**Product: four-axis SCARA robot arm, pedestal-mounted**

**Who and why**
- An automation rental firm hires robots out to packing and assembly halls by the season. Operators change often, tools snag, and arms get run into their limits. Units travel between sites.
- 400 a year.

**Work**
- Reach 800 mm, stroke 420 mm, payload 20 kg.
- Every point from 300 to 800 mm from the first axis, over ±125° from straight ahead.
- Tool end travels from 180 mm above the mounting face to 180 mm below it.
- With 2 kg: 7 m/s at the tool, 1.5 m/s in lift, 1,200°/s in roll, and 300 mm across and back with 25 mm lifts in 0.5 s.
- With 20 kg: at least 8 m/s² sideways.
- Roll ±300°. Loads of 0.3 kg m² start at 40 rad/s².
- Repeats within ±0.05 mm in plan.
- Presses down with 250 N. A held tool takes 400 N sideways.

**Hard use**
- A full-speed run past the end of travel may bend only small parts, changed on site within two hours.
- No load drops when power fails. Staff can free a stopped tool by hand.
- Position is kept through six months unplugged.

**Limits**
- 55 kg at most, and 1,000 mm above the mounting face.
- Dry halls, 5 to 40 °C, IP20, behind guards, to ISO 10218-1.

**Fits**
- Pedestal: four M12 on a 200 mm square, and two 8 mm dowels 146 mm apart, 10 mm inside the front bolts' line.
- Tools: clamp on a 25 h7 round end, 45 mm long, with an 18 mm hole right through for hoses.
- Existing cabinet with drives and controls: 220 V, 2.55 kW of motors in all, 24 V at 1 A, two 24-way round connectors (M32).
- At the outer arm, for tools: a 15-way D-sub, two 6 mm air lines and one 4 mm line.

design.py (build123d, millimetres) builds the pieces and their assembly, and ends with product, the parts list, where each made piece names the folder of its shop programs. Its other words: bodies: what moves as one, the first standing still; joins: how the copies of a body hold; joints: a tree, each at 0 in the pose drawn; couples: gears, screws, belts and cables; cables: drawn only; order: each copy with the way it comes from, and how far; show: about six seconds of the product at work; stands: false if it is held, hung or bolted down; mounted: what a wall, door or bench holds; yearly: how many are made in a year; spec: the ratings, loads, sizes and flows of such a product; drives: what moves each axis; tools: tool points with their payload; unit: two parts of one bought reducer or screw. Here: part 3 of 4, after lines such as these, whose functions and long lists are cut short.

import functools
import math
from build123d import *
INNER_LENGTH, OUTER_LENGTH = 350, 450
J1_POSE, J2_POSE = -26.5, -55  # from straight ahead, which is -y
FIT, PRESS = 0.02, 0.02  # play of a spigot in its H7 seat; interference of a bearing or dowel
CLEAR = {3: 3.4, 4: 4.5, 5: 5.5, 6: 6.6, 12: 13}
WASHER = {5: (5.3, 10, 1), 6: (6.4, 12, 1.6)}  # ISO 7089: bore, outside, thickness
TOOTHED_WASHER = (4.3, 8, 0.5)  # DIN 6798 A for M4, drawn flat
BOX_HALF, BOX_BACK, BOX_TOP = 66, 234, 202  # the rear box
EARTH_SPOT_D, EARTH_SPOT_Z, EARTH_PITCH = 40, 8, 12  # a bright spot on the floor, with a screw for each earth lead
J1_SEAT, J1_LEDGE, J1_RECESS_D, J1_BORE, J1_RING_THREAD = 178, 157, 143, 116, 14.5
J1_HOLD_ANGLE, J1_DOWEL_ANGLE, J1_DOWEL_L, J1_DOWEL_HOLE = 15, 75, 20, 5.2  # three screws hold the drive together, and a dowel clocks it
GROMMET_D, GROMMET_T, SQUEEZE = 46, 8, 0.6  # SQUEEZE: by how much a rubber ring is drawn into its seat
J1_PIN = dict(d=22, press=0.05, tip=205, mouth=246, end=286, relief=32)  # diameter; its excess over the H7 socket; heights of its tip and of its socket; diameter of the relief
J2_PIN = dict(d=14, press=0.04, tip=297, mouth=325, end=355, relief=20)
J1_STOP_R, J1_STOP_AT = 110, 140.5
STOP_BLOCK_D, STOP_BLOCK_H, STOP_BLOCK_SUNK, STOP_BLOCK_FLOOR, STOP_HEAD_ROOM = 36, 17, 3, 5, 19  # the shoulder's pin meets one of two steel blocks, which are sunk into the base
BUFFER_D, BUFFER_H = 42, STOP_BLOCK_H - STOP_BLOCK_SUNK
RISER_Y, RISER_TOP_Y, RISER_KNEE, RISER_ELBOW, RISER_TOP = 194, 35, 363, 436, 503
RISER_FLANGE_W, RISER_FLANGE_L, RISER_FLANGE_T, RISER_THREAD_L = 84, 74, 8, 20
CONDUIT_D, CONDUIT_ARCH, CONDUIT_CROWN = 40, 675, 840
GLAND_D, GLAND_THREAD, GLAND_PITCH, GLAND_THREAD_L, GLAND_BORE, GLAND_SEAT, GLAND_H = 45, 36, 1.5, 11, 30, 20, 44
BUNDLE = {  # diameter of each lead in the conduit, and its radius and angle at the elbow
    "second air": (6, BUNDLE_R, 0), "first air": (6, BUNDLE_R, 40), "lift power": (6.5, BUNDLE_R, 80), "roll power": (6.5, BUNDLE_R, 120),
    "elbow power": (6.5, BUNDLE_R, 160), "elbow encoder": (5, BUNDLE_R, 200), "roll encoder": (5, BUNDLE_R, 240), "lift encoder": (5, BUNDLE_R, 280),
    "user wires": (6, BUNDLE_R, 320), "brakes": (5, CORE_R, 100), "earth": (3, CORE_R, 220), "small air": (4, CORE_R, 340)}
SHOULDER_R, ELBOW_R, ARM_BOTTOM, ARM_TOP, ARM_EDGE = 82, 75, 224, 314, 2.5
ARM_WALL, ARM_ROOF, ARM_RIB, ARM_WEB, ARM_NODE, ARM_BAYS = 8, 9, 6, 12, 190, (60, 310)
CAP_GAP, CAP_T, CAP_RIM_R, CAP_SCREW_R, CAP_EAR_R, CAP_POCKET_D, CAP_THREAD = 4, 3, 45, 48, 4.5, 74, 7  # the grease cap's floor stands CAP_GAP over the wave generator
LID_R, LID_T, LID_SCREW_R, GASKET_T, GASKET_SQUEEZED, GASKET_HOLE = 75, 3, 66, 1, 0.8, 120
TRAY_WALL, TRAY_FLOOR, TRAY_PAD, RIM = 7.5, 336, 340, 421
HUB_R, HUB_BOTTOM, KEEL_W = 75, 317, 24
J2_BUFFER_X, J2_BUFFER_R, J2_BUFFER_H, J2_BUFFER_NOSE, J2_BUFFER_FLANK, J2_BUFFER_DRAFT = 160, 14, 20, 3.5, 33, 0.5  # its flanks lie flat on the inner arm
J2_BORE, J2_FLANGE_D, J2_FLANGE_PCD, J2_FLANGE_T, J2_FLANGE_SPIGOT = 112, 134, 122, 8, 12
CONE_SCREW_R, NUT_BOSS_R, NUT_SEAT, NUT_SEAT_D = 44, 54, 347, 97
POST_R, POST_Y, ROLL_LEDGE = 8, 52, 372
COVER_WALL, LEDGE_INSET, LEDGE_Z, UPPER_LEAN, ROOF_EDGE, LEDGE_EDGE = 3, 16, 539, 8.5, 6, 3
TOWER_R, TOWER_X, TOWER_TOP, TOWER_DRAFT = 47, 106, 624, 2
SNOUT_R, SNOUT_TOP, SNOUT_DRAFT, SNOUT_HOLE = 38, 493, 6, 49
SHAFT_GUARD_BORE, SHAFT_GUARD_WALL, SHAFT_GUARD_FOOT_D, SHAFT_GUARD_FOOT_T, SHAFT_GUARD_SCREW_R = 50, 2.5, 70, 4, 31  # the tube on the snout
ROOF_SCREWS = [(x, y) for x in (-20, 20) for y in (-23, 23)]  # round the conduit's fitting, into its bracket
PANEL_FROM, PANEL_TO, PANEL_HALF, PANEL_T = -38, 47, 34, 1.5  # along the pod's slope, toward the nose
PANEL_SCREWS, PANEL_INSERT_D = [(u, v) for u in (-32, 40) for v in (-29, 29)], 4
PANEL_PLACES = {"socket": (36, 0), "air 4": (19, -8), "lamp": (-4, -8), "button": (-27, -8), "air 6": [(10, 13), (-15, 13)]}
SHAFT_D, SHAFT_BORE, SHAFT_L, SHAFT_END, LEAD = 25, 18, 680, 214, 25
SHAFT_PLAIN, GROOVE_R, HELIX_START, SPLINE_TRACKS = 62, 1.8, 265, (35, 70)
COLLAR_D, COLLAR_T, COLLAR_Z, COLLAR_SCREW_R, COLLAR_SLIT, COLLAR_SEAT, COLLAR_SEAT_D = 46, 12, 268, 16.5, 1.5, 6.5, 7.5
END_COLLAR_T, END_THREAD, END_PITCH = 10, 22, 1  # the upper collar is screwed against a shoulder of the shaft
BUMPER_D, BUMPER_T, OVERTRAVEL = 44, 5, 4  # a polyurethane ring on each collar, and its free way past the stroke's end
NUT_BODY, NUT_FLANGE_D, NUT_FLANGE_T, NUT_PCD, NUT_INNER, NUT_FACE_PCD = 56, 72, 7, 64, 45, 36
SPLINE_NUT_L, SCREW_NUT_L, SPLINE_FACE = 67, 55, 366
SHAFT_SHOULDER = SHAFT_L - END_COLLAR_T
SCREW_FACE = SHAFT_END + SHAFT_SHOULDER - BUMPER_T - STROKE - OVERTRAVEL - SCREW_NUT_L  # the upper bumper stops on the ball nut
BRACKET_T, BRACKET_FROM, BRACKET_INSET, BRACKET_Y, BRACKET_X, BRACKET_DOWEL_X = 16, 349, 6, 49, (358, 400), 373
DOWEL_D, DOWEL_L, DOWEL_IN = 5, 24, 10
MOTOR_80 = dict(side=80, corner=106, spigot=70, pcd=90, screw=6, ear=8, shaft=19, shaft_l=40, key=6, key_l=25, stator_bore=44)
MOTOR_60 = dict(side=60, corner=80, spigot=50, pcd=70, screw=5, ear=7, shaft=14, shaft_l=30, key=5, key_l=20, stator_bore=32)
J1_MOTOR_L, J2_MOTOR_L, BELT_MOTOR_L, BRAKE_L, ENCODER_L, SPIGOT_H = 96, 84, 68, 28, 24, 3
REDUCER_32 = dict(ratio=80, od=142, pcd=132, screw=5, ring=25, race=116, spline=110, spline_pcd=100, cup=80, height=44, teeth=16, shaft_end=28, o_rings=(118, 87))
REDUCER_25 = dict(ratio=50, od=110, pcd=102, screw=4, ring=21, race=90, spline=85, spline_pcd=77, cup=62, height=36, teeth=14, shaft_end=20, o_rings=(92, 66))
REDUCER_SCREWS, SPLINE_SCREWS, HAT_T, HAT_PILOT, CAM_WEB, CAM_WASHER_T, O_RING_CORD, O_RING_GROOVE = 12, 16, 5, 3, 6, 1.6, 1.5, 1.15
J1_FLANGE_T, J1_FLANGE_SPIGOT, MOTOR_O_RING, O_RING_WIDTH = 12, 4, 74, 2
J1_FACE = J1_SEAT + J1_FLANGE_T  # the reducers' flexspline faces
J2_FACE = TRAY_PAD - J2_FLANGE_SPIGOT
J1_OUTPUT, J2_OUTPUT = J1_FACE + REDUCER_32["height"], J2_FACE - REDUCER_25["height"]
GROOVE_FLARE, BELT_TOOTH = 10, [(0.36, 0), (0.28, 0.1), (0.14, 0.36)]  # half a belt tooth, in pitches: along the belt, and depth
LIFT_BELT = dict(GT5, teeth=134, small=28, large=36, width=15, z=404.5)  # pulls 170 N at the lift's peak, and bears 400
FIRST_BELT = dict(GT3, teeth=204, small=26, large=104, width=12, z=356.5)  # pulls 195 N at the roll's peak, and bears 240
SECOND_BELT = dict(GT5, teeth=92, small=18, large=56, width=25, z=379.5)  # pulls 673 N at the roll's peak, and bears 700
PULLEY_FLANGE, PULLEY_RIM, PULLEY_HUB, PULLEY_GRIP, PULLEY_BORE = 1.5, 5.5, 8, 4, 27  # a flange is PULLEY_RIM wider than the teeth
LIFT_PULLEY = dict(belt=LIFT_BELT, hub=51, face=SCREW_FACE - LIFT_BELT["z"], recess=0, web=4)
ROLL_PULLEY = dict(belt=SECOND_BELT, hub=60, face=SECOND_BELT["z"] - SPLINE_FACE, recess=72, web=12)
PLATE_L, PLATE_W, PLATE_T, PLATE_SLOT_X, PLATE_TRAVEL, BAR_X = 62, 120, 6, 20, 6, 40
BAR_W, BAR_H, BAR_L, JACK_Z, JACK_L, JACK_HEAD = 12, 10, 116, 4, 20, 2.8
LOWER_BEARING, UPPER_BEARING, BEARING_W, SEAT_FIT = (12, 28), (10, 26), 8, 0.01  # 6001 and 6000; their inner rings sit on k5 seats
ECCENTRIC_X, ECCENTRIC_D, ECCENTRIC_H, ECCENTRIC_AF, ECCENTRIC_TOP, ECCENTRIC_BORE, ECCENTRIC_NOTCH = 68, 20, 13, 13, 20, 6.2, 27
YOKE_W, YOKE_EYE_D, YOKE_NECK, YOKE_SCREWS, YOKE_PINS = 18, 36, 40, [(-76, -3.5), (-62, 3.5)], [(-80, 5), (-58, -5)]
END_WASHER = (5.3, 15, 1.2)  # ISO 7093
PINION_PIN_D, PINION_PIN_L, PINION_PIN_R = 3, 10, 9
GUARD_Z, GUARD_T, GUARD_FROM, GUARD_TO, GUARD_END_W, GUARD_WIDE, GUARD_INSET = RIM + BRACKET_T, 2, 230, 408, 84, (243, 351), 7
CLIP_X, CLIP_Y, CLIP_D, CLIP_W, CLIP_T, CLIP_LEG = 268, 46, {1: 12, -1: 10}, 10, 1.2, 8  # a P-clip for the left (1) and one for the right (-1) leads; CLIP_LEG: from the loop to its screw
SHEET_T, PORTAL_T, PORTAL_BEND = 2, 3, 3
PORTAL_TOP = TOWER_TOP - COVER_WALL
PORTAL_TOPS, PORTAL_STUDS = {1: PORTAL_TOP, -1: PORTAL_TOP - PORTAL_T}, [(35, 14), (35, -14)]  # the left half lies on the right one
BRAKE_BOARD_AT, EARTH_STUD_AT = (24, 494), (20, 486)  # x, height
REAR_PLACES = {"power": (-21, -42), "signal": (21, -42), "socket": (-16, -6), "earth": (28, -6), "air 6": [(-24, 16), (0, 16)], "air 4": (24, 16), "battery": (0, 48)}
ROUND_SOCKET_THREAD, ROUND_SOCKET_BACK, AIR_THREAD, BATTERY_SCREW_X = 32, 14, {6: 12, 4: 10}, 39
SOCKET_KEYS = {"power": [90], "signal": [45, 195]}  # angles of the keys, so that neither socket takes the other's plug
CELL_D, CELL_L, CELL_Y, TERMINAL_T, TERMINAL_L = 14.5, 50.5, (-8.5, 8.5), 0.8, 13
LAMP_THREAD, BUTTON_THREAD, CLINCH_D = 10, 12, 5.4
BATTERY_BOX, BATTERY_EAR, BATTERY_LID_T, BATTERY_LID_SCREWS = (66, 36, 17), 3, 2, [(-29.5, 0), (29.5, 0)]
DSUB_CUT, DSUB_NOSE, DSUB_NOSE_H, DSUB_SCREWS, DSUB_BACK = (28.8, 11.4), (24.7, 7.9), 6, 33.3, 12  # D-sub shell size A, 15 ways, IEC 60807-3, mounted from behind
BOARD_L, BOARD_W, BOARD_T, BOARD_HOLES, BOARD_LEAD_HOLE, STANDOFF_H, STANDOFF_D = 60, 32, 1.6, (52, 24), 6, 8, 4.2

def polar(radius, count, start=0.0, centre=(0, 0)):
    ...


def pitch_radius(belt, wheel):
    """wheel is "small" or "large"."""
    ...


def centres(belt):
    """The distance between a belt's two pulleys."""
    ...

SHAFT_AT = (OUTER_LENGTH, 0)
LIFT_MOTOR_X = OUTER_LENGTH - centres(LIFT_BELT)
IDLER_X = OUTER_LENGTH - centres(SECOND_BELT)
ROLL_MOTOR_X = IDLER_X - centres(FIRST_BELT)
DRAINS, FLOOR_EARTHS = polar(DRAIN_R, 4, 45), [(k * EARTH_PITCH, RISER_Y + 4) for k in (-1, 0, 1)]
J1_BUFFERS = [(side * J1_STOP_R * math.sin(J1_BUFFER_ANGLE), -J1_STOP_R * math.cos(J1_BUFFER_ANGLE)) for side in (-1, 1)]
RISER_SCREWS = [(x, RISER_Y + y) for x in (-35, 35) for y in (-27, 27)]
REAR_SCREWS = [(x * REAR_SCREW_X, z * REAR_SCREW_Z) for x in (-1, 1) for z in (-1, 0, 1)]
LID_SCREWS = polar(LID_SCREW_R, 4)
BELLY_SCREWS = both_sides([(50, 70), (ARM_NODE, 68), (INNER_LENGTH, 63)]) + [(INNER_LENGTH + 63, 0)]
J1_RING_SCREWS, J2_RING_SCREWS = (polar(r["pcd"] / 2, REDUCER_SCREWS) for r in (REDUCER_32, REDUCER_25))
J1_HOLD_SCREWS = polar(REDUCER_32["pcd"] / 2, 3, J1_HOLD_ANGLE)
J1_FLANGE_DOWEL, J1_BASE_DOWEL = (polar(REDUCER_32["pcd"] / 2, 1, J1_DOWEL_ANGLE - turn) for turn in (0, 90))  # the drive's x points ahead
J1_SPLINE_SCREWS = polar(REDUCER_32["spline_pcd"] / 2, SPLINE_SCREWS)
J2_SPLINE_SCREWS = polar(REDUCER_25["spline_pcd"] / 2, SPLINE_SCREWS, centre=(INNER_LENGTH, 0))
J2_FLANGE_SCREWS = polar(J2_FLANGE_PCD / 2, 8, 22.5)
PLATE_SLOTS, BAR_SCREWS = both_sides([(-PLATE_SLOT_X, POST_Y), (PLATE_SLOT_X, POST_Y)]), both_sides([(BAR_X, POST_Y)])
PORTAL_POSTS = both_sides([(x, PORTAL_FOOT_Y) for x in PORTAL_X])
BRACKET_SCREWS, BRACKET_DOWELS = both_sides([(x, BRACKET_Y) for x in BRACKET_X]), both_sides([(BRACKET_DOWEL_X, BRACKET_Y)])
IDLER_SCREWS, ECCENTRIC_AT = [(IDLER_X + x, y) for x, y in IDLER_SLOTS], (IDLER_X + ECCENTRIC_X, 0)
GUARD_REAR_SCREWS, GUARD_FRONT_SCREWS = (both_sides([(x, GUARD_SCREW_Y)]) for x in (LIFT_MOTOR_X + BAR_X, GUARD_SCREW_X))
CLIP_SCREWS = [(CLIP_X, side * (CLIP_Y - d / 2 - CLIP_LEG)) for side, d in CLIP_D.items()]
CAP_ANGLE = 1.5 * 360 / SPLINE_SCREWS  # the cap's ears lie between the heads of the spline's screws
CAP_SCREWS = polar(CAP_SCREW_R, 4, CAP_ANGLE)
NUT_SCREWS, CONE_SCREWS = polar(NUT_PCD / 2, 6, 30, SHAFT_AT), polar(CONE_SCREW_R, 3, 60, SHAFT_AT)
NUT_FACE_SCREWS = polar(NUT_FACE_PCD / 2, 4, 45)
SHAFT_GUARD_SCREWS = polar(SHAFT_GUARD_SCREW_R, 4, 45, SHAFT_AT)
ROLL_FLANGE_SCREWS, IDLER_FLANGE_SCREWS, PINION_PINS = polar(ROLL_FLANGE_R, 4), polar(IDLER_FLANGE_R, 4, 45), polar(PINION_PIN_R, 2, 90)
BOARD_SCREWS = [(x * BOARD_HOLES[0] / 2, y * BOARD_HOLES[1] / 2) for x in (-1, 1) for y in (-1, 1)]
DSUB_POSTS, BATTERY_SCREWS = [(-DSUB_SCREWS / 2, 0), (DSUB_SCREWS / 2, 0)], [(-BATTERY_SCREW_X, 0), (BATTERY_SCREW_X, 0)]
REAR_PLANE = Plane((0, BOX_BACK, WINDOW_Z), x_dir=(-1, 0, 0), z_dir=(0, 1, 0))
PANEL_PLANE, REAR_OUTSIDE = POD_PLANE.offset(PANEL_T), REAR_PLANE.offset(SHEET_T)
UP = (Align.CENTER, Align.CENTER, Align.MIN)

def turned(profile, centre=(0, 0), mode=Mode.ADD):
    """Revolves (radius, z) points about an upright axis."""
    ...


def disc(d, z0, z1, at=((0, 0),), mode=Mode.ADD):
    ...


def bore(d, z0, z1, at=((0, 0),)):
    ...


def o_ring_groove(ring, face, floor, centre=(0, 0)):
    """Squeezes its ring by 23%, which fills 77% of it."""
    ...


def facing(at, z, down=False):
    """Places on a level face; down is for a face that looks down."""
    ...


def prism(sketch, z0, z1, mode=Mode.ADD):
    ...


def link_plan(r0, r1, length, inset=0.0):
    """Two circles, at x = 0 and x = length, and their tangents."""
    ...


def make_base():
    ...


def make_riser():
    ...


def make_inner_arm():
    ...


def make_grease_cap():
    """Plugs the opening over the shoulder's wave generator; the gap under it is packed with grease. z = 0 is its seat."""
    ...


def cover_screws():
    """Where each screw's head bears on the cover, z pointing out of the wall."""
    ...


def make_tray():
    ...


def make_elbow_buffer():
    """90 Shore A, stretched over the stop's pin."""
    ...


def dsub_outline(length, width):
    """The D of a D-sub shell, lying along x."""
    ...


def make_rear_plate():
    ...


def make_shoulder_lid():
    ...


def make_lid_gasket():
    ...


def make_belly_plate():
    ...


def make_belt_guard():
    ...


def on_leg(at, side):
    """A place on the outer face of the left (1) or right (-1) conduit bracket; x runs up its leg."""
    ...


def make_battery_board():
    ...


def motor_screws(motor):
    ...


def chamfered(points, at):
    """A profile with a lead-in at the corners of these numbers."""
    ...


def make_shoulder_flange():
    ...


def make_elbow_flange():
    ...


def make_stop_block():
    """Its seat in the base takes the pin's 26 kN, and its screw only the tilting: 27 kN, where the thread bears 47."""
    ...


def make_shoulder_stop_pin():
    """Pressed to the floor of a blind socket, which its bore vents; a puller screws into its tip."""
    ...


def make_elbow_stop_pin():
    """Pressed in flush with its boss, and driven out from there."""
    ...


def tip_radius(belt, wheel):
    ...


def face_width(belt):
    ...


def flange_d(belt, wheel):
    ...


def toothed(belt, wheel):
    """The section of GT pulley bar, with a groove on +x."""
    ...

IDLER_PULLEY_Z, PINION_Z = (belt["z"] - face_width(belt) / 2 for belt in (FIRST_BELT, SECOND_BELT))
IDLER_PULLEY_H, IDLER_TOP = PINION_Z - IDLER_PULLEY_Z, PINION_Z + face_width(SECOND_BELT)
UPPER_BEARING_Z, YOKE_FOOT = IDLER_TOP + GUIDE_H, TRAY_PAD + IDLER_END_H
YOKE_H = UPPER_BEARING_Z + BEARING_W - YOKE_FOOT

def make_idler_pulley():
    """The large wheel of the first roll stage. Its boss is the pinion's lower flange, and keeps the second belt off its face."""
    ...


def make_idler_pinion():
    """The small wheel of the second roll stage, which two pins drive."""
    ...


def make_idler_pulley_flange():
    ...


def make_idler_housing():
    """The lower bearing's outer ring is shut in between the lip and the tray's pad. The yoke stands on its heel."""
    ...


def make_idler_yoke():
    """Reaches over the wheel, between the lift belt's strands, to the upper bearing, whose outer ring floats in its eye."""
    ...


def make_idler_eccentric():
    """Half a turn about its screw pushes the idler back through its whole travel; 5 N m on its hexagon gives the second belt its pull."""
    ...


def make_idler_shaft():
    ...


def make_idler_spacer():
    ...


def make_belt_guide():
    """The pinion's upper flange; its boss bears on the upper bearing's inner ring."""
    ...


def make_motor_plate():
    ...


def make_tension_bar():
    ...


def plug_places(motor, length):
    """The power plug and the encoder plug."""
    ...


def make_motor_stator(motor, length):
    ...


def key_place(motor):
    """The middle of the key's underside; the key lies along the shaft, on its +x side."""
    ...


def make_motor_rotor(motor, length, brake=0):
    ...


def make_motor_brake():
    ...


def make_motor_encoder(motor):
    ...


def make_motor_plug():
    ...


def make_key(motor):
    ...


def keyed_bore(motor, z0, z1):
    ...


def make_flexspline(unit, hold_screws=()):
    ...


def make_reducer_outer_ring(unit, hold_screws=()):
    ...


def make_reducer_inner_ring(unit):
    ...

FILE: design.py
def make_circular_spline(unit, grooved):
    """An O-ring lies in the lower of its two faces: at the shoulder in the spline, at the elbow in the inner arm."""
    low, top = unit["height"] - unit["teeth"], unit["height"]
    with BuildPart() as spline:
        turned(chamfered([(unit["cup"] / 2 + 0.1, low), ((unit["spline"] - FIT) / 2, low), ((unit["spline"] - FIT) / 2, top), (unit["cup"] / 2 + 0.1, top)], (2,)))
        bore(CLEAR[unit["screw"]], low, top, polar(unit["spline_pcd"] / 2, SPLINE_SCREWS))
        if grooved:
            o_ring_groove(unit["o_rings"][1], top, top - O_RING_GROOVE)
    return spline.part


def make_wave_generator(unit):
    cam, end, top = unit["cup"] / 2 - 1.05, unit["shaft_end"], unit["height"] - 2
    low = unit["height"] - unit["teeth"]
    with BuildPart() as generator:
        turned([(0, end - 19), (16, end - 19), (16, low), (cam, low), (cam, top), (cam - 10, top), (cam - 10, end + CAM_WEB), (0, end + CAM_WEB)])
        keyed_bore(MOTOR_80, end - 19, end)
        bore(CLEAR[6], end, top)
    return generator.part


def make_o_ring(ring):
    with BuildPart() as seal:
        Torus((ring + O_RING_CORD) / 2, O_RING_CORD / 2)
    return seal.part


# ================================================================ bought: ball screw spline
def make_shaft():
    """z = 0 is the tool end: 25 h7, with a flat for the tool's clamp. Helix and tracks run out over the thread at the top, where both nuts go on."""
    r, neck, turns = SHAFT_D / 2, END_THREAD / 2, math.ceil((SHAFT_SHOULDER - SHAFT_PLAIN) / LEAD)
    with BuildSketch(Plane.XZ) as ball_track:
        with Locations((r + 0.6, 0)):
            Circle(GROOVE_R)
    turn = sweep(ball_track.sketch, Helix(LEAD, LEAD, r + 0.6, mode=Mode.PRIVATE), is_frenet=True, mode=Mode.PRIVATE)
    with BuildPart() as shaft:
        turned(chamfered([(SHAFT_BORE / 2, 0), (r, 0), (r, SHAFT_SHOULDER), (neck, SHAFT_SHOULDER), (neck, SHAFT_L), (SHAFT_BORE / 2, SHAFT_L)], (1, 4)))
        for k in range(turns):
            add(Pos(0, 0, SHAFT_PLAIN + k * LEAD) * Rot(0, 0, HELIX_START) * turn, mode=Mode.SUBTRACT)
        bore(3, SHAFT_PLAIN - 6, SHAFT_L, [p for angle in SPLINE_TRACKS for p in polar(r + 0.4, 2, angle)])
        with Locations((0, -r, 10)):
            Box(SHAFT_D, 2, 20, align=UP, mode=Mode.SUBTRACT)
    return shaft.part


def make_nut(length, ring_from, ring_to):
    """The turning part of either nut; z = 0 is the pulley's face, and the nut lies above it."""
    r, hole = (NUT_INNER - FIT) / 2, SHAFT_D / 2 + 0.02
    rows = [p for z in (ring_from + 6, ring_to - 6) for p in ((r, z - 2), (r + 2, z), (r, z + 2))]
    with BuildPart() as nut:
        turned([(hole, 0), (r - 0.5, 0), (r, 0.5), *rows, (r, length), (hole, length)])
        bore(5, 0, 12, NUT_FACE_SCREWS)
    return nut.part


def make_nut_bearing(ring_from, ring_to, flange):
    """The flanged outer ring of either nut's support bearing."""
    r, body = NUT_INNER / 2 + 0.03, (NUT_BODY - FIT) / 2
    rows = [p for z in (ring_from + 6, ring_to - 6) for p in ((r, z - 2), (r + 2, z), (r, z + 2))]
    with BuildPart() as ring:
        turned([(body, ring_from), (r, ring_from), *rows, (r, ring_to), (body, ring_to)])
        turned([(body - 1, flange), (NUT_FLANGE_D / 2, flange), (NUT_FLANGE_D / 2, flange + NUT_FLANGE_T), (body - 1, flange + NUT_FLANGE_T)])
        bore(CLEAR[4], flange, flange + NUT_FLANGE_T, polar(NUT_PCD / 2, 6, 30))
    return ring.part


SPLINE_RING = (SPLINE_FACE - NUT_SEAT - NUT_FLANGE_T, SPLINE_NUT_L - 14)
SCREW_RING = (RIM - SCREW_FACE, SCREW_NUT_L - 3)


# ================================================================ bought: belts and motor pulleys
def make_belt(belt):
    """The small pulley turns about the origin, the large one further along x."""
    r1, r2, distance = pitch_radius(belt, "small"), pitch_radius(belt, "large"), centres(belt)
    a = math.asin((r2 - r1) / distance)
    wrap, run = r2 * (math.pi / 2 + a), distance * math.cos(a)

    def point(s, h):
        """s along the pitch line from the far side of the large pulley, h outside it."""
        side, s = math.copysign(1, s), abs(s)
        if s < wrap:
            return distance + (r2 + h) * math.cos(s / r2), side * (r2 + h) * math.sin(s / r2)
        if s < wrap + run:
            return distance - (r2 + h) * math.sin(a) - (s - wrap) * math.cos(a), side * ((r2 + h) * math.cos(a) - (s - wrap) * math.sin(a))
        t = math.pi / 2 + a + (s - wrap - run) / r1
        return (r1 + h) * math.cos(t), side * (r1 + h) * math.sin(t)

    pitch, tooth = belt["pitch"], [(-u, depth) for u, depth in BELT_TOOTH] + BELT_TOOTH[::-1]
    with BuildPart() as loop:
        with BuildSketch():
            add(link_plan(r1 + belt["back"], r2 + belt["back"], distance))
            Polygon(*[point((k - belt["teeth"] // 2 + u) * pitch, -belt["land"] - depth * pitch) for k in range(belt["teeth"]) for u, depth in tooth], align=None, mode=Mode.SUBTRACT)
        extrude(amount=belt["width"] / 2, both=True)
    return loop.part


def motor_pulley_hub(belt):
    """The hub's diameter, and the height of its set screw over the belt's middle."""
    return round(tip_radius(belt, "small") + 12), face_width(belt) / 2 + PULLEY_FLANGE + PULLEY_HUB / 2


def make_motor_pulley(belt):
    half, flange = face_width(belt) / 2, flange_d(belt, "small")
    hub, screw = motor_pulley_hub(belt)
    with BuildPart() as pulley:
        prism(toothed(belt, "small"), -half, half)
        disc(flange, half, half + PULLEY_FLANGE)
        disc(flange, -half, -half - PULLEY_FLANGE)
        disc(hub, half, screw + PULLEY_HUB / 2)
        keyed_bore(MOTOR_60, -half - PULLEY_FLANGE, screw + PULLEY_HUB / 2)
        with Locations(Pos(0, 0, screw) * Rot(-90, 0, 0)):
            Cylinder(2, hub, align=UP, mode=Mode.SUBTRACT)
    return pulley.part


def make_ring(inside, outside, height):
    """Washers, bumpers and standoffs."""
    with BuildPart() as ring:
        disc(outside, 0, height)
        bore(inside, 0, height)
    return ring.part


def make_bearing_ring(bearing, outer):
    """Either ring of an idler bearing, from its seat to its raceway."""
    r, middle, face = sum(bearing) / 4 + (0.02 if outer else -0.02), BEARING_W / 2, bearing[outer] / 2
    with BuildPart() as ring:
        turned([(face, 0), (r, 0), (r, middle - 2), (r + 2, middle), (r, middle + 2), (r, BEARING_W), (face, BEARING_W)])
    return ring.part


# ================================================================ bought: fittings
def hexagon(across_flats, z0, z1, mode=Mode.ADD):
    with BuildSketch(Plane.XY.offset(min(z0, z1))) as outline:
        RegularPolygon(across_flats / 2, 6, major_radius=False, rotation=30)
    extrude(outline.sketch, amount=abs(z1 - z0), mode=mode)


def make_hex_nut(d, across_flats, height):
    with BuildPart() as nut:
        hexagon(across_flats, 0, height)
        bore(d, 0, height)
    return nut.part

def make_conduit_fitting():
    r, thread, hole = GLAND_D / 2, GLAND_THREAD / 2, GLAND_BORE / 2
    with BuildPart() as fitting:
        turned([(hole, -GLAND_THREAD_L), (thread, -GLAND_THREAD_L), (thread, 0), (r - 1, 0), (r - 1, 17), (r, 18), (r, 24), (r - 0.8, 24.5), (r - 0.8, 26), (r, 26.5),
                (r, 36), (r - 0.8, 36.5), (r - 0.8, 38), (r, 38.5), (r, GLAND_H - 1), (r - 1, GLAND_H), (CONDUIT_D / 2 + 0.2, GLAND_H), (CONDUIT_D / 2 + 0.2, GLAND_SEAT), (hole, GLAND_SEAT)])
    return fitting.part


def make_cable_grip(seat_d, thickness):
    """A rubber disc that its seat squeezes onto each lead; the slits through which the leads go in are left out"""
    with BuildPart() as grip:
        disc(seat_d + SQUEEZE, -thickness / 2, thickness / 2)
        for d, radius, angle in BUNDLE.values():
            bore(d, -thickness, thickness, polar(radius, 1, angle))
    return grip.part


def make_buffer():
    """The sleeve that is stretched over a stop block."""
    with BuildPart() as buffer:
        disc(BUFFER_D, 0, BUFFER_H)
        fillet(buffer.edges().sort_by(Axis.Z)[-1], 1)
        bore(STOP_BLOCK_D - SQUEEZE, 0, BUFFER_H)
    return buffer.part


def make_clip(d):
    """A P-clip, drawn shut. Its leads run along y, and its screw stands toward +x."""
    centre, screw = d / 2 + CLIP_T, d / 2 + CLIP_LEG
    with BuildPart() as clip:
        with BuildSketch(Plane.XZ):
            Rectangle(screw + CLIP_W / 2, 2 * CLIP_T, align=(Align.MIN, Align.MIN))
            with Locations((0, centre)):
                Circle(centre)
                Circle(d / 2, mode=Mode.SUBTRACT)
        extrude(amount=CLIP_W / 2, both=True)
        fillet(clip.edges().filter_by(Axis.Z).group_by(Axis.X)[-1], 0.4 * CLIP_W)
        bore(CLEAR[4], 0, 2 * CLIP_T, [(screw, 0)])
    return clip.part


def make_threaded_insert():
    with BuildPart() as insert:
        disc(PANEL_INSERT_D, -COVER_WALL, 0)
        bore(3, -COVER_WALL, 0)
    return insert.part


def make_clinch_nut():
    with BuildPart() as nut:
        turned([(2, -0.9), (CLINCH_D / 2, -0.9), (CLINCH_D / 2, 0), (3.95, 0), (3.95, 2), (2, 2)])
    return nut.part


# Panel parts bear on z = 0 and go through the panel toward -z.
PANEL_PART_L = 20


def make_air_union(tube, height):
    thread = AIR_THREAD[tube]
    with BuildPart() as union:
        hexagon(thread + 2, 0, height / 3)
        turned([(0, -PANEL_PART_L), (thread / 2, -PANEL_PART_L), (thread / 2, 0), (4.5, 0), (4.5, height - 1.5), (5.5, height - 1.5), (5.5, height), (0, height)])
        bore(tube + 0.1, -PANEL_PART_L, height)
    return union.part


def make_panel_dome(thread):
    """The lamp and the push button."""
    with BuildPart() as dome:
        disc(thread, -PANEL_PART_L, 0)
        disc(thread + 2, 0, 1.5)
        disc(11, 1.5, 4.5)
        fillet(dome.edges().sort_by(Axis.Z)[-1], 2)
    return dome.part


def make_dsub():
    """Its flange bears on the panel's back, z = 0."""
    with BuildPart() as socket:
        with BuildSketch():
            RectangleRounded(39, 12.5, 1)
        extrude(amount=-4)
        prism(dsub_outline(*DSUB_NOSE), -DSUB_BACK, DSUB_NOSE_H)
        bore(1.1, 1, DSUB_NOSE_H, [((k - 3.5) * 2.74, -1.42) for k in range(8)] + [((k - 3) * 2.74, 1.42) for k in range(7)])
        bore(3, -4, 0, DSUB_POSTS)
    return socket.part


def make_jack_post():
    with BuildPart() as post:
        hexagon(4.7, 0, 4)
        disc(3, -5, 0)
        bore(2.8, 1, 4)
    return post.part


def make_round_socket(keys):
    with BuildPart() as socket:
        disc(ROUND_SOCKET_THREAD, -ROUND_SOCKET_BACK, 0)
        hexagon(36, 0, 4)
        disc(30, 4, 20)
        bore(25, 8, 20)
        disc(1.6, 8, 16, polar(9, 15) + polar(5, 8) + [(0, 0)])
        with Locations(*[Rot(0, 0, angle) * Pos(12.5, 0, 8) for angle in keys]):
            Box(3, 3, 12, align=UP)
    return socket.part


def make_battery_box():
    length, width, height = BATTERY_BOX
    with BuildPart() as box:
        with BuildSketch():
            RectangleRounded(length, width, 2)
        extrude(amount=height)
        with BuildSketch():
            SlotCenterToCenter(2 * BATTERY_SCREW_X, 10)
        extrude(amount=BATTERY_EAR)
        bore(3, height - 8, height, BATTERY_LID_SCREWS)
        with Locations(*[(0, y, 2) for y in CELL_Y]):
            Box(CELL_L + 0.2, CELL_D + 0.2, height, align=UP, mode=Mode.SUBTRACT)
        bore(CLEAR[4], 0, height, BATTERY_SCREWS)
        bore(4, 0, 4)
    return box.part


def make_battery_cover():
    with BuildPart() as cover:
        with BuildSketch():
            RectangleRounded(*BATTERY_BOX[:2], 2)
        extrude(amount=BATTERY_LID_T)
        bore(CLEAR[3], 0, BATTERY_LID_T, BATTERY_LID_SCREWS)
    return cover.part


def make_rod(d, length):
    """Cells, dowels and studs, from z = 0 up."""
    with BuildPart() as rod:
        disc(d, 0, length)
        chamfer(rod.edges().filter_by(GeomType.CIRCLE), 0.45)
    return rod.part


def make_ring_terminal():
    with BuildPart() as terminal:
        with BuildSketch():
            Circle(4.2)
            Rectangle(TERMINAL_L, 4, align=(Align.MIN, Align.CENTER))
            Circle(2.15, mode=Mode.SUBTRACT)
        extrude(amount=TERMINAL_T)
        with Locations(Pos(TERMINAL_L, 0, 2.4) * Rot(0, -90, 0)):
            Cylinder(2.3, 6, align=UP)
    return terminal.part


# ================================================================ bought: screws
CAP_HEAD = {3: (5.5, 2.5), 4: (7, 3), 5: (8.5, 4), 6: (10, 5), 12: (18, 10)}  # ISO 4762: diameter, key
BUTTON_HEAD = {3: (5.7, 1.65, 2), 4: (7.6, 2.2, 2.5), 5: (9.5, 2.75, 3)}  # ISO 7380: diameter, height, key


def shank(d, length):
    return [(0, -length), (d * 0.38, -length), (d / 2, d * 0.12 - length)]


@functools.cache
def make_cap_screw(d, length):
    head, key = CAP_HEAD[d]
    with BuildPart() as screw:
        turned([*shank(d, length), (d / 2, 0), (head / 2, 0), (head / 2, d * 0.9), (head / 2 - d * 0.1, d), (0, d)])
        hexagon(key, d * 0.45, d, Mode.SUBTRACT)
    return screw.part


@functools.cache
def make_button_screw(d, length):
    head, height, key = BUTTON_HEAD[d]
    with BuildPart() as screw:
        with BuildSketch(Plane.XZ):
            with BuildLine():
                Polyline((key * 0.62, height), (0, height), *shank(d, length), (d / 2, 0), (head / 2, 0), (head / 2, height * 0.15))
                RadiusArc((head / 2, height * 0.15), (key * 0.62, height), -head * 0.55)
            make_face()
        revolve(axis=Axis.Z)
        hexagon(key, height * 0.4, height, Mode.SUBTRACT)
    return screw.part


@functools.cache
def make_flanged_screw():
    """ISO 7380-2 M4x10."""
    flange, flange_t, key = 9.4, 0.8, BUTTON_HEAD[4][2]
    with BuildPart() as screw:
        add(make_button_screw(4, 10))
        turned([(key, 0), (flange / 2, 0), (flange / 2, flange_t - 0.3), (flange / 2 - 0.3, flange_t), (key, flange_t)])
    return screw.part


def make_jack_screw():
    """ISO 4017 M4x20, which an open spanner turns from above."""
    with BuildPart() as screw:
        turned([*shank(4, JACK_L), (2, 0), (0, 0)])
        hexagon(7, 0, JACK_HEAD)
    return screw.part


def make_countersunk_screw():
    """ISO 10642 M3x10."""
    with BuildPart() as screw:
        turned([*shank(3, 10), (1.5, -1.86), (3.36, 0), (0, 0)])
        hexagon(2, -1.2, 0, Mode.SUBTRACT)
    return screw.part


def make_set_screw():
    """ISO 4026 M4x6."""
    with BuildPart() as screw:
        turned([*shank(4, 6), (2, 0), (0, 0)])
        hexagon(2, -2.3, 0, Mode.SUBTRACT)
    return screw.part


# ================================================================ where the pieces stand
FLIP = Rot(180, 0, 0)
INNER = Rot(0, 0, J1_POSE - 90)
ELBOW = INNER * Pos(INNER_LENGTH, 0)
OUTER = ELBOW * Rot(0, 0, J2_POSE)
NOSE, IDLER = OUTER * Pos(*SHAFT_AT), OUTER * Pos(IDLER_X, 0)
J1_UNIT, J1_TURNING = Pos(0, 0, J1_FACE) * Rot(0, 0, -90), INNER * Pos(0, 0, J1_FACE)
J2_UNIT, J2_TURNING = OUTER * Pos(0, 0, J2_FACE) * FLIP, ELBOW * Pos(0, 0, J2_FACE) * FLIP
J1_MOTOR = J1_UNIT * Pos(0, 0, -J1_FLANGE_T) * FLIP
J2_MOTOR = OUTER * Pos(0, 0, TRAY_PAD + J2_FLANGE_T)
ROLL_PLATE, LIFT_PLATE = OUTER * Pos(ROLL_MOTOR_X, 0, ROLL_LEDGE), OUTER * Pos(LIFT_MOTOR_X, 0, RIM)
ROLL_MOTOR, LIFT_MOTOR = ROLL_PLATE * Pos(0, 0, PLATE_T), LIFT_PLATE * Pos(0, 0, PLATE_T)
ROLL_PINION, LIFT_PINION = OUTER * Pos(ROLL_MOTOR_X, 0, FIRST_BELT["z"]), OUTER * Pos(LIFT_MOTOR_X, 0, LIFT_BELT["z"])
SPLINE_NUT, BALL_NUT = NOSE * Pos(0, 0, SPLINE_FACE) * FLIP, NOSE * Pos(0, 0, SCREW_FACE)
PANEL, REAR = OUTER * PANEL_PLANE.location, REAR_OUTSIDE.location
USER_SOCKET = PANEL * Pos(*PANEL_PLACES["socket"], -PANEL_T) * Rot(0, 0, 90)
REAR_SOCKET = REAR * Pos(*REAR_PLACES["socket"], -SHEET_T)
BATTERY = REAR * Pos(*REAR_PLACES["battery"])
BATTERY_BOARD = BATTERY * FLIP * Pos(0, 0, STANDOFF_H)
BRAKE_BOARD = OUTER * on_leg(BRAKE_BOARD_AT, 1) * Pos(0, 0, STANDOFF_H - PORTAL_T)
BASE_STUD, ARM_STUD = REAR * Pos(*REAR_PLACES["earth"]) * FLIP, OUTER * on_leg(EARTH_STUD_AT, -1) * FLIP
STOP_COLLAR, END_COLLAR = NOSE * Pos(0, 0, COLLAR_Z), NOSE * Pos(0, 0, SHAFT_END + SHAFT_SHOULDER)
LID_Z, IDLER_WHEEL = ARM_TOP - LID_T, IDLER * Pos(0, 0, IDLER_PULLEY_Z)
STOP_BLOCKS, ELBOW_STOP = facing(J1_BUFFERS, BOX_TOP - STOP_BLOCK_SUNK), OUTER * Pos(J2_BUFFER_X, 0)
CLIPS = {side: OUTER * Pos(CLIP_X, side * CLIP_Y, GUARD_Z + GUARD_T) * Rot(0, 0, -90 * side) for side in CLIP_D}
# Each earth lead has a point of its own, and a toothed washer between its terminal and the metal.
EARTH_POINTS = [*[place * Rot(0, 0, -90) for place in facing(FLOOR_EARTHS, EARTH_SPOT_Z)], BASE_STUD * Pos(0, 0, SHEET_T) * Rot(0, 0, 205), ARM_STUD * Pos(0, 0, PORTAL_T)]
*FLOOR_TERMINALS, BASE_TERMINAL, ARM_TERMINAL = (point * Pos(0, 0, TOOTHED_WASHER[2]) for point in EARTH_POINTS)
ELBOW_AT, RISER_AT = ELBOW.position, Vector(0, RISER_TOP_Y)
SPAN = (ELBOW_AT - RISER_AT).normalized()
ACROSS, UPWARD = Vector(-SPAN.Y, SPAN.X), Vector(0, 0, 1)
OVER_THE_ARCH = Location((0, 0, 0), ACROSS, 180) * Rot(0, 0, J1_POSE - 90 + J2_POSE)  # how the bundle lies in the riser


def on(frame, at, z=0.0, down=False):
    return [frame * place for place in facing(at, z, down)]


def motor_screw_places(frame, motor):
    return on(frame, motor_screws(motor), motor["ear"])


def o_ring_place(frame, face, way):
    """In its groove, and squeezed by the face that closes it."""
    return frame * Pos(0, 0, face + way * O_RING_GROOVE / 2)


AT = {
    # base
    "Shoulder motor screw": motor_screw_places(J1_MOTOR, MOTOR_80),
    "Shoulder ring screw": on(J1_UNIT, J1_RING_SCREWS, REDUCER_32["ring"]),
    "Shoulder holding screw": on(J1_UNIT, J1_HOLD_SCREWS, REDUCER_32["ring"]),
    "Shoulder plug": [J1_MOTOR * place for place in plug_places(MOTOR_80, J1_MOTOR_L)],
    "Stop block": STOP_BLOCKS,
    "Stop screw": [block * Pos(0, 0, STOP_BLOCK_FLOOR) for block in STOP_BLOCKS],
    "Buffer": facing(J1_BUFFERS, BOX_TOP),
    "Riser screw": facing(RISER_SCREWS, BOX_TOP + RISER_FLANGE_T),
    "Rear plate screw": on(REAR, REAR_SCREWS),
    "Cabinet socket nut": on(REAR, [REAR_PLACES["power"], REAR_PLACES["signal"]], -SHEET_T, True),
    "Rear jack post": on(REAR_SOCKET, DSUB_POSTS, SHEET_T),
    "Rear air union 6": on(REAR, REAR_PLACES["air 6"]),
    "Rear nut M12": on(REAR, REAR_PLACES["air 6"], -SHEET_T, True),
    "Battery standoff": on(BATTERY_BOARD, BOARD_SCREWS, -STANDOFF_H),
    "Battery board screw": on(BATTERY_BOARD, BOARD_SCREWS, BOARD_T),
    "Cell": [BATTERY * Pos(-CELL_L / 2, y, 2 + CELL_D / 2) * Rot(0, 90, 0) for y in CELL_Y],
    "Battery screw": on(BATTERY, BATTERY_SCREWS, BATTERY_EAR),
    "Battery cover screw": on(BATTERY, BATTERY_LID_SCREWS, BATTERY_BOX[2] + BATTERY_LID_T),
    "Battery nut": on(BATTERY, BATTERY_SCREWS, -SHEET_T, True),
    "Earth washer": EARTH_POINTS,
    "Floor earth terminal": FLOOR_TERMINALS,
    "Floor earth screw": [terminal * Pos(0, 0, TERMINAL_T) for terminal in FLOOR_TERMINALS],
    # inner arm
    "Shoulder spline screw": on(INNER, J1_SPLINE_SCREWS, J1_OUTPUT + ARM_WEB),
    "Elbow spline screw": on(INNER, J2_SPLINE_SCREWS, J2_OUTPUT - ARM_WEB, True),
    "Grease cap screw": on(INNER, CAP_SCREWS, J1_OUTPUT + ARM_WEB + CAP_T),
    "Lid screw": on(INNER, LID_SCREWS, ARM_TOP),
    "Belly screw": on(INNER, BELLY_SCREWS, ARM_BOTTOM, True),
    # outer arm
    "Elbow motor screw": motor_screw_places(J2_MOTOR, MOTOR_80),
    "Elbow ring screw": on(J2_UNIT, J2_RING_SCREWS, REDUCER_25["ring"]),
    "Elbow flange screw": on(J2_MOTOR, J2_FLANGE_SCREWS),
    "Arm plug": [frame * place for frame, motor, length in ((J2_MOTOR, MOTOR_80, J2_MOTOR_L), (ROLL_MOTOR, MOTOR_60, BELT_MOTOR_L), (LIFT_MOTOR, MOTOR_60, BELT_MOTOR_L))
                 for place in plug_places(motor, length)],
    "Roll motor screw": motor_screw_places(ROLL_MOTOR, MOTOR_60),
    "Lift motor screw": motor_screw_places(LIFT_MOTOR, MOTOR_60),
    "Motor plate": [ROLL_PLATE, LIFT_PLATE],
    "Plate washer": on(ROLL_MOTOR, PLATE_SLOTS) + on(LIFT_MOTOR, PLATE_SLOTS),
    "Plate screw": on(ROLL_MOTOR, PLATE_SLOTS, WASHER[6][2]) + on(LIFT_MOTOR, PLATE_SLOTS, WASHER[6][2]),
    "Tension bar": [plate * Pos(BAR_X, 0) for plate in (ROLL_PLATE, LIFT_PLATE)],
    "Bar screw": on(ROLL_PLATE, BAR_SCREWS, BAR_H) + on(LIFT_PLATE, BAR_SCREWS, BAR_H),
    "Jack screw": [plate * Pos(PLATE_L / 2 + JACK_L, 0, JACK_Z) * Rot(0, 90, 0) for plate in (ROLL_PLATE, LIFT_PLATE)],
    "Jack nut": [plate * Pos(BAR_X + BAR_W / 2, 0, JACK_Z) * Rot(0, 90, 0) for plate in (ROLL_PLATE, LIFT_PLATE)],
    "Pinion pin": on(IDLER, PINION_PINS, PINION_Z - PINION_PIN_L / 2),
    "Idler flange screw": on(IDLER_WHEEL, IDLER_FLANGE_SCREWS, -PULLEY_FLANGE, True),
    "Roll flange screw": on(NOSE, ROLL_FLANGE_SCREWS, SPLINE_FACE - PULLEY_FLANGE, True),
    "Idler washer": on(OUTER, IDLER_SCREWS, YOKE_FOOT),
    "Idler screw": on(OUTER, IDLER_SCREWS, YOKE_FOOT + WASHER[5][2]),
    "Yoke pin": on(IDLER, YOKE_PINS, YOKE_FOOT - PINION_PIN_L / 2),
    "Yoke screw": on(IDLER, YOKE_SCREWS, YOKE_FOOT + YOKE_H),
    "Guard spacer": on(OUTER, GUARD_REAR_SCREWS, RIM + BAR_H),
    "Rear guard screw": on(OUTER, GUARD_REAR_SCREWS, GUARD_Z + GUARD_T),
    "Front guard screw": on(OUTER, GUARD_FRONT_SCREWS, GUARD_Z + GUARD_T),
    "Clip nut": on(OUTER, CLIP_SCREWS, GUARD_Z, True),
    "Clip screw": on(OUTER, CLIP_SCREWS, GUARD_Z + GUARD_T + 2 * CLIP_T),
    "Spline nut screw": on(OUTER, NUT_SCREWS, NUT_SEAT + NUT_FLANGE_T),
    "Ball nut screw": on(OUTER, NUT_SCREWS, RIM + BRACKET_T + NUT_FLANGE_T),
    "Cone screw": on(OUTER, CONE_SCREWS, NUT_SEAT),
    "Roll pulley screw": on(SPLINE_NUT, NUT_FACE_SCREWS, -ROLL_PULLEY["web"], True),
    "Lift pulley screw": on(BALL_NUT, NUT_FACE_SCREWS, -LIFT_PULLEY["web"] - PULLEY_FLANGE, True),
    "Bracket dowel": on(OUTER, BRACKET_DOWELS, RIM - DOWEL_IN),
    "Bracket screw": on(OUTER, BRACKET_SCREWS, RIM + BRACKET_T),
    "Collar screw": [collar * Pos(COLLAR_SCREW_R, COLLAR_SEAT, t / 2) * Rot(-90, 0, 0) for collar, t in ((STOP_COLLAR, COLLAR_T), (END_COLLAR, END_COLLAR_T))],
    "Bumper": [STOP_COLLAR * Pos(0, 0, COLLAR_T), END_COLLAR * Pos(0, 0, -BUMPER_T)],
    "Conduit bracket screw": on(OUTER, PORTAL_POSTS, RIM + PORTAL_T),
    "Bracket stud": on(OUTER, PORTAL_STUDS, PORTAL_TOP, True),
    "Bracket nut": on(OUTER, PORTAL_STUDS, PORTAL_TOP - 2 * PORTAL_T, True),
    "Brake standoff": on(BRAKE_BOARD, BOARD_SCREWS, -STANDOFF_H),
    "Brake board screw": on(BRAKE_BOARD, BOARD_SCREWS, BOARD_T),
    "Cover screw": [OUTER * place for place in cover_screws()],
    "Roof screw": on(OUTER, ROOF_SCREWS, TOWER_TOP),
    "Shaft guard insert": on(OUTER, SHAFT_GUARD_SCREWS, SNOUT_TOP),
    "Shaft guard screw": on(OUTER, SHAFT_GUARD_SCREWS, SNOUT_TOP + SHAFT_GUARD_FOOT_T),
    "Panel screw": on(PANEL, PANEL_SCREWS),
    "Panel insert": on(PANEL, PANEL_SCREWS, -PANEL_T),
    "Panel jack post": on(USER_SOCKET, DSUB_POSTS, PANEL_T),
    "Panel air union 6": on(PANEL, PANEL_PLACES["air 6"]),
    "Panel nut M12": on(PANEL, PANEL_PLACES["air 6"] + [PANEL_PLACES["button"]], -PANEL_T, True),
    "Panel nut M10": on(PANEL, [PANEL_PLACES["air 4"], PANEL_PLACES["lamp"]], -PANEL_T, True),
}
SET_SCREW_R = MOTOR_60["shaft"] / 2 + 6

if __name__ == "__main__":
    key_80, key_60, plug, buffer = make_key(MOTOR_80), make_key(MOTOR_60), make_motor_plug(), make_buffer()
    fitting, stop_block, motor_o_ring, threaded_insert = make_conduit_fitting(), make_stop_block(), make_o_ring(MOTOR_O_RING), make_threaded_insert()
    encoder_80, encoder_60, brake = make_motor_encoder(MOTOR_80), make_motor_encoder(MOTOR_60), make_motor_brake()
    stator_60, rotor_60 = make_motor_stator(MOTOR_60, BELT_MOTOR_L), make_motor_rotor(MOTOR_60, BELT_MOTOR_L, BRAKE_L)
    cam_washer, set_screw, sunk_screw = make_ring(6.4, 18, CAM_WASHER_T), make_set_screw(), make_countersunk_screw()
    dsub, post, terminal, stud = make_dsub(), make_jack_post(), make_ring_terminal(), make_rod(4, 12)
    nut_m4, nut_m10, nut_m12 = make_hex_nut(4, 7, 3.2), make_hex_nut(10, 12, 3), make_hex_nut(12, 14, 3)
    union_4, union_6, standoff = make_air_union(4, 4.5), make_air_union(6, 8), make_ring(3, STANDOFF_D, STANDOFF_H)
    motor_plate, tension_bar = make_motor_plate(), make_tension_bar()
    assembly = Compound(children=[
        Location() * make_base(),  # Base-1
        Location() * make_riser(),  # Riser-1
        *[place * make_cap_screw(6, 20) for place in AT["Riser screw"]],  # Riser screw
        Pos(0, RISER_TOP_Y, RISER_TOP) * fitting,  # Conduit fitting-1
        Pos(0, RISER_Y, BOX_TOP - GROMMET_T / 2) * OVER_THE_ARCH * make_cable_grip(GROMMET_D, GROMMET_T),  # Cable grommet-1
        *[place * stop_block for place in AT["Stop block"]],  # Stop block
        *[place * make_cap_screw(12, 20) for place in AT["Stop screw"]],  # Stop screw
        *[place * buffer for place in AT["Buffer"]],  # Buffer
        *[place * make_ring(*TOOTHED_WASHER) for place in AT["Earth washer"]],  # Earth washer
        *[place * terminal for place in AT["Floor earth terminal"]],  # Floor earth terminal
        *[place * make_cap_screw(4, 8) for place in AT["Floor earth screw"]],  # Floor earth screw
        Pos(*J1_BASE_DOWEL[0], J1_SEAT - DOWEL_IN) * make_rod(DOWEL_D, J1_DOWEL_L),  # Shoulder dowel-1

        J1_MOTOR * FLIP * make_shoulder_flange(),  # Shoulder flange-1
        J1_MOTOR * make_motor_stator(MOTOR_80, J1_MOTOR_L),  # Shoulder stator-1
        J1_MOTOR * make_motor_rotor(MOTOR_80, J1_MOTOR_L),  # Shoulder rotor-1
        J1_MOTOR * Pos(0, 0, J1_MOTOR_L) * encoder_80,  # Shoulder encoder-1
        *[place * plug for place in AT["Shoulder plug"]],  # Shoulder plug
        *[place * make_cap_screw(6, 16) for place in AT["Shoulder motor screw"]],  # Shoulder motor screw
        o_ring_place(J1_MOTOR, 0, -1) * motor_o_ring,  # Shoulder motor O-ring-1
        J1_MOTOR * key_place(MOTOR_80) * key_80,  # Shoulder key-1
        J1_UNIT * make_wave_generator(REDUCER_32),  # Shoulder wave generator-1
        J1_UNIT * Pos(0, 0, REDUCER_32["shaft_end"] + CAM_WEB) * cam_washer,  # Shoulder cam washer-1
        J1_UNIT * Pos(0, 0, REDUCER_32["shaft_end"] + CAM_WEB + CAM_WASHER_T) * make_cap_screw(6, 20),  # Shoulder cam screw-1
        J1_UNIT * make_flexspline(REDUCER_32, J1_HOLD_SCREWS),  # Shoulder flexspline-1
        J1_UNIT * make_reducer_outer_ring(REDUCER_32, J1_HOLD_SCREWS),  # Shoulder bearing outer ring-1
        J1_TURNING * make_reducer_inner_ring(REDUCER_32),  # Shoulder bearing inner ring-1
        J1_TURNING * make_circular_spline(REDUCER_32, True),  # Shoulder circular spline-1
        o_ring_place(J1_UNIT, 0, 1) * make_o_ring(REDUCER_32["o_rings"][0]),  # Shoulder flange O-ring-1
        o_ring_place(J1_TURNING, REDUCER_32["height"], -1) * make_o_ring(REDUCER_32["o_rings"][1]),  # Shoulder output O-ring-1
        *[place * make_cap_screw(4, 35) for place in AT["Shoulder holding screw"]],  # Shoulder holding screw
        *[place * make_cap_screw(5, 50) for place in AT["Shoulder ring screw"]],  # Shoulder ring screw

        REAR_PLANE.location * make_rear_plate(),  # Rear plate-1
        *[place * make_button_screw(4, 10) for place in AT["Rear plate screw"]],  # Rear plate screw
        REAR * Pos(*REAR_PLACES["power"]) * make_round_socket(SOCKET_KEYS["power"]),  # Power socket-1
        REAR * Pos(*REAR_PLACES["signal"]) * make_round_socket(SOCKET_KEYS["signal"]),  # Signal socket-1
        *[place * make_hex_nut(ROUND_SOCKET_THREAD, 36, 5) for place in AT["Cabinet socket nut"]],  # Cabinet socket nut
        REAR_SOCKET * dsub,  # Rear user socket-1
        *[place * post for place in AT["Rear jack post"]],  # Rear jack post
        *[place * union_6 for place in AT["Rear air union 6"]],  # Rear air union 6
        *[place * nut_m12 for place in AT["Rear nut M12"]],  # Rear nut M12
        REAR * Pos(*REAR_PLACES["air 4"]) * union_4,  # Rear air union 4-1
        REAR * Pos(*REAR_PLACES["air 4"], -SHEET_T) * FLIP * nut_m10,  # Rear nut M10-1
        BASE_STUD * stud,  # Earth stud-1
        BASE_TERMINAL * terminal,  # Base earth terminal-1
        BASE_TERMINAL * Pos(0, 0, TERMINAL_T) * nut_m4,  # Earth nut-1
        *[place * standoff for place in AT["Battery standoff"]],  # Battery standoff
        BATTERY_BOARD * make_battery_board(),  # Battery board-1
        *[place * make_button_screw(3, 8) for place in AT["Battery board screw"]],  # Battery board screw
        BATTERY * make_battery_box(),  # Battery box-1
        *[place * make_rod(CELL_D, CELL_L) for place in AT["Cell"]],  # Cell
        BATTERY * Pos(0, 0, BATTERY_BOX[2]) * make_battery_cover(),  # Battery cover-1
        *[place * make_button_screw(3, 8) for place in AT["Battery cover screw"]],  # Battery cover screw

        *[place * make_button_screw(4, 10) for place in AT["Battery screw"]],  # Battery screw
        *[place * make_clinch_nut() for place in AT["Battery nut"]],  # Battery nut

        INNER * make_inner_arm(),  # Inner arm-1
        *[place * make_cap_screw(5, 35) for place in AT["Shoulder spline screw"]],  # Shoulder spline screw
        INNER * Pos(0, 0, J1_OUTPUT + ARM_WEB) * Rot(0, 0, CAP_ANGLE - 45) * make_grease_cap(),  # Grease cap-1
        *[place * make_button_screw(3, 8) for place in AT["Grease cap screw"]],  # Grease cap screw
        INNER * Pos(0, 0, LID_Z - (GASKET_T + GASKET_SQUEEZED) / 2) * make_lid_gasket(),  # Lid gasket-1
        INNER * Pos(0, 0, LID_Z) * make_shoulder_lid(),  # Shoulder lid-1
        *[place * sunk_screw for place in AT["Lid screw"]],  # Lid screw
        INNER * Pos(J1_STOP_R, 0, J1_PIN["tip"]) * make_shoulder_stop_pin(),  # Shoulder stop pin-1
        INNER * Pos(0, 0, ARM_BOTTOM) * make_belly_plate(),  # Belly plate-1
        *[place * sunk_screw for place in AT["Belly screw"]],  # Belly screw
        *[place * make_cap_screw(4, 35) for place in AT["Elbow spline screw"]],  # Elbow spline screw

        OUTER * make_tray(),  # Tray-1
        ELBOW_STOP * Pos(0, 0, J2_PIN["tip"]) * make_elbow_stop_pin(),  # Elbow stop pin-1
        ELBOW_STOP * Pos(0, 0, HUB_BOTTOM) * FLIP * make_elbow_buffer(),  # Elbow buffer-1
        J2_UNIT * FLIP * make_elbow_flange(),  # Elbow flange-1
        *[place * make_cap_screw(5, 20) for place in AT["Elbow flange screw"]],  # Elbow flange screw
        J2_MOTOR * make_motor_stator(MOTOR_80, J2_MOTOR_L),  # Elbow stator-1
        J2_MOTOR * make_motor_rotor(MOTOR_80, J2_MOTOR_L),  # Elbow rotor-1
        J2_MOTOR * Pos(0, 0, J2_MOTOR_L) * encoder_80,  # Elbow encoder-1
        *[place * make_cap_screw(6, 16) for place in AT["Elbow motor screw"]],  # Elbow motor screw
        o_ring_place(J2_MOTOR, 0, -1) * motor_o_ring,  # Elbow motor O-ring-1
        J2_MOTOR * key_place(MOTOR_80) * key_80,  # Elbow key-1
        J2_UNIT * make_wave_generator(REDUCER_25),  # Elbow wave generator-1
        J2_UNIT * Pos(0, 0, REDUCER_25["shaft_end"] + CAM_WEB) * cam_washer,  # Elbow cam washer-1
        J2_UNIT * Pos(0, 0, REDUCER_25["shaft_end"] + CAM_WEB + CAM_WASHER_T) * make_cap_screw(6, 20),  # Elbow cam screw-1
        J2_UNIT * make_flexspline(REDUCER_25),  # Elbow flexspline-1
        J2_UNIT * make_reducer_outer_ring(REDUCER_25),  # Elbow bearing outer ring-1
        J2_TURNING * make_reducer_inner_ring(REDUCER_25),  # Elbow bearing inner ring-1
        J2_TURNING * make_circular_spline(REDUCER_25, False),  # Elbow circular spline-1
        o_ring_place(J2_UNIT, 0, 1) * make_o_ring(REDUCER_25["o_rings"][0]),  # Elbow flange O-ring-1
        o_ring_place(J2_TURNING, REDUCER_25["height"], 1) * make_o_ring(REDUCER_25["o_rings"][1]),  # Elbow output O-ring-1
        *[place * make_cap_screw(4, 30) for place in AT["Elbow ring screw"]],  # Elbow ring screw

        ROLL_MOTOR * stator_60,  # Roll stator-1
        ROLL_MOTOR * rotor_60,  # Roll rotor-1
        ROLL_MOTOR * Pos(0, 0, BELT_MOTOR_L) * brake,  # Roll brake-1
        ROLL_MOTOR * Pos(0, 0, BELT_MOTOR_L + BRAKE_L) * encoder_60,  # Roll encoder-1
        ROLL_MOTOR * key_place(MOTOR_60) * key_60,  # Roll key-1
        ROLL_PINION * make_motor_pulley(FIRST_BELT),  # Roll motor pulley-1
        ROLL_PINION * Pos(0, SET_SCREW_R, motor_pulley_hub(FIRST_BELT)[1]) * Rot(-90, 0, 0) * set_screw,  # Roll set screw-1
        *[place * make_cap_screw(5, 12) for place in AT["Roll motor screw"]],  # Roll motor screw
        LIFT_MOTOR * stator_60,  # Lift stator-1
        LIFT_MOTOR * rotor_60,  # Lift rotor-1
        LIFT_MOTOR * Pos(0, 0, BELT_MOTOR_L) * brake,  # Lift brake-1
        LIFT_MOTOR * Pos(0, 0, BELT_MOTOR_L + BRAKE_L) * encoder_60,  # Lift encoder-1
        LIFT_MOTOR * key_place(MOTOR_60) * key_60,  # Lift key-1
        LIFT_PINION * make_motor_pulley(LIFT_BELT),  # Lift motor pulley-1
        LIFT_PINION * Pos(0, SET_SCREW_R, motor_pulley_hub(LIFT_BELT)[1]) * Rot(-90, 0, 0) * set_screw,  # Lift set screw-1
        *[place * make_cap_screw(5, 12) for place in AT["Lift motor screw"]],  # Lift motor screw
        *[place * plug for place in AT["Arm plug"]],  # Arm plug
        *[place * motor_plate for place in AT["Motor plate"]],  # Motor plate
        *[place * make_ring(*WASHER[6]) for place in AT["Plate washer"]],  # Plate washer
        *[place * make_cap_screw(6, 20) for place in AT["Plate screw"]],  # Plate screw
        *[place * tension_bar for place in AT["Tension bar"]],  # Tension bar
        *[place * make_cap_screw(6, 20) for place in AT["Bar screw"]],  # Bar screw
        *[place * make_jack_screw() for place in AT["Jack screw"]],  # Jack screw
        *[place * make_hex_nut(4, 7, 2) for place in AT["Jack nut"]],  # Jack nut
        ROLL_PINION * make_belt(FIRST_BELT),  # First roll belt-1
        IDLER * Pos(0, 0, SECOND_BELT["z"]) * make_belt(SECOND_BELT),  # Second roll belt-1
        LIFT_PINION * make_belt(LIFT_BELT),  # Lift belt-1

        IDLER * Pos(0, 0, TRAY_PAD) * make_idler_housing(),  # Idler housing-1
        *[place * make_ring(*WASHER[5]) for place in AT["Idler washer"]],  # Idler washer
        *[place * make_cap_screw(5, 25) for place in AT["Idler screw"]],  # Idler screw
        OUTER * Pos(*ECCENTRIC_AT, TRAY_PAD) * make_idler_eccentric(),  # Idler eccentric-1
        OUTER * Pos(*ECCENTRIC_AT, TRAY_PAD + ECCENTRIC_TOP) * make_cap_screw(6, 30),  # Eccentric screw-1
        IDLER * Pos(0, 0, YOKE_FOOT) * make_idler_yoke(),  # Idler yoke-1
        *[place * make_rod(PINION_PIN_D, PINION_PIN_L) for place in AT["Yoke pin"]],  # Yoke pin
        *[place * make_cap_screw(5, 60) for place in AT["Yoke screw"]],  # Yoke screw
        IDLER * Pos(0, 0, TRAY_PAD) * make_bearing_ring(LOWER_BEARING, True),  # Lower idler bearing outer ring-1
        IDLER * Pos(0, 0, TRAY_PAD) * make_bearing_ring(LOWER_BEARING, False),  # Lower idler bearing inner ring-1
        IDLER * Pos(0, 0, UPPER_BEARING_Z) * make_bearing_ring(UPPER_BEARING, True),  # Upper idler bearing outer ring-1
        IDLER * Pos(0, 0, UPPER_BEARING_Z) * make_bearing_ring(UPPER_BEARING, False),  # Upper idler bearing inner ring-1
        IDLER * Pos(0, 0, TRAY_PAD) * make_idler_shaft(),  # Idler shaft-1
        IDLER * Pos(0, 0, TRAY_PAD + BEARING_W) * make_idler_spacer(),  # Idler spacer-1
        IDLER_WHEEL * make_idler_pulley(),  # Idler pulley-1
        IDLER_WHEEL * Pos(0, 0, -PULLEY_FLANGE) * make_idler_pulley_flange(),  # Idler pulley flange-1
        *[place * make_button_screw(3, 8) for place in AT["Idler flange screw"]],  # Idler flange screw
        *[place * make_rod(PINION_PIN_D, PINION_PIN_L) for place in AT["Pinion pin"]],  # Pinion pin
        IDLER * Pos(0, 0, PINION_Z) * make_idler_pinion(),  # Idler pinion-1
        IDLER * Pos(0, 0, IDLER_TOP) * make_belt_guide(),  # Belt guide-1
        IDLER * Pos(0, 0, UPPER_BEARING_Z + BEARING_W) * make_ring(*END_WASHER),  # Idler end washer-1
        IDLER * Pos(0, 0, UPPER_BEARING_Z + BEARING_W + END_WASHER[2]) * make_button_screw(5, 12),  # Idler clamp screw-1

        OUTER * Pos(0, 0, GUARD_Z) * make_belt_guard(),  # Belt guard-1
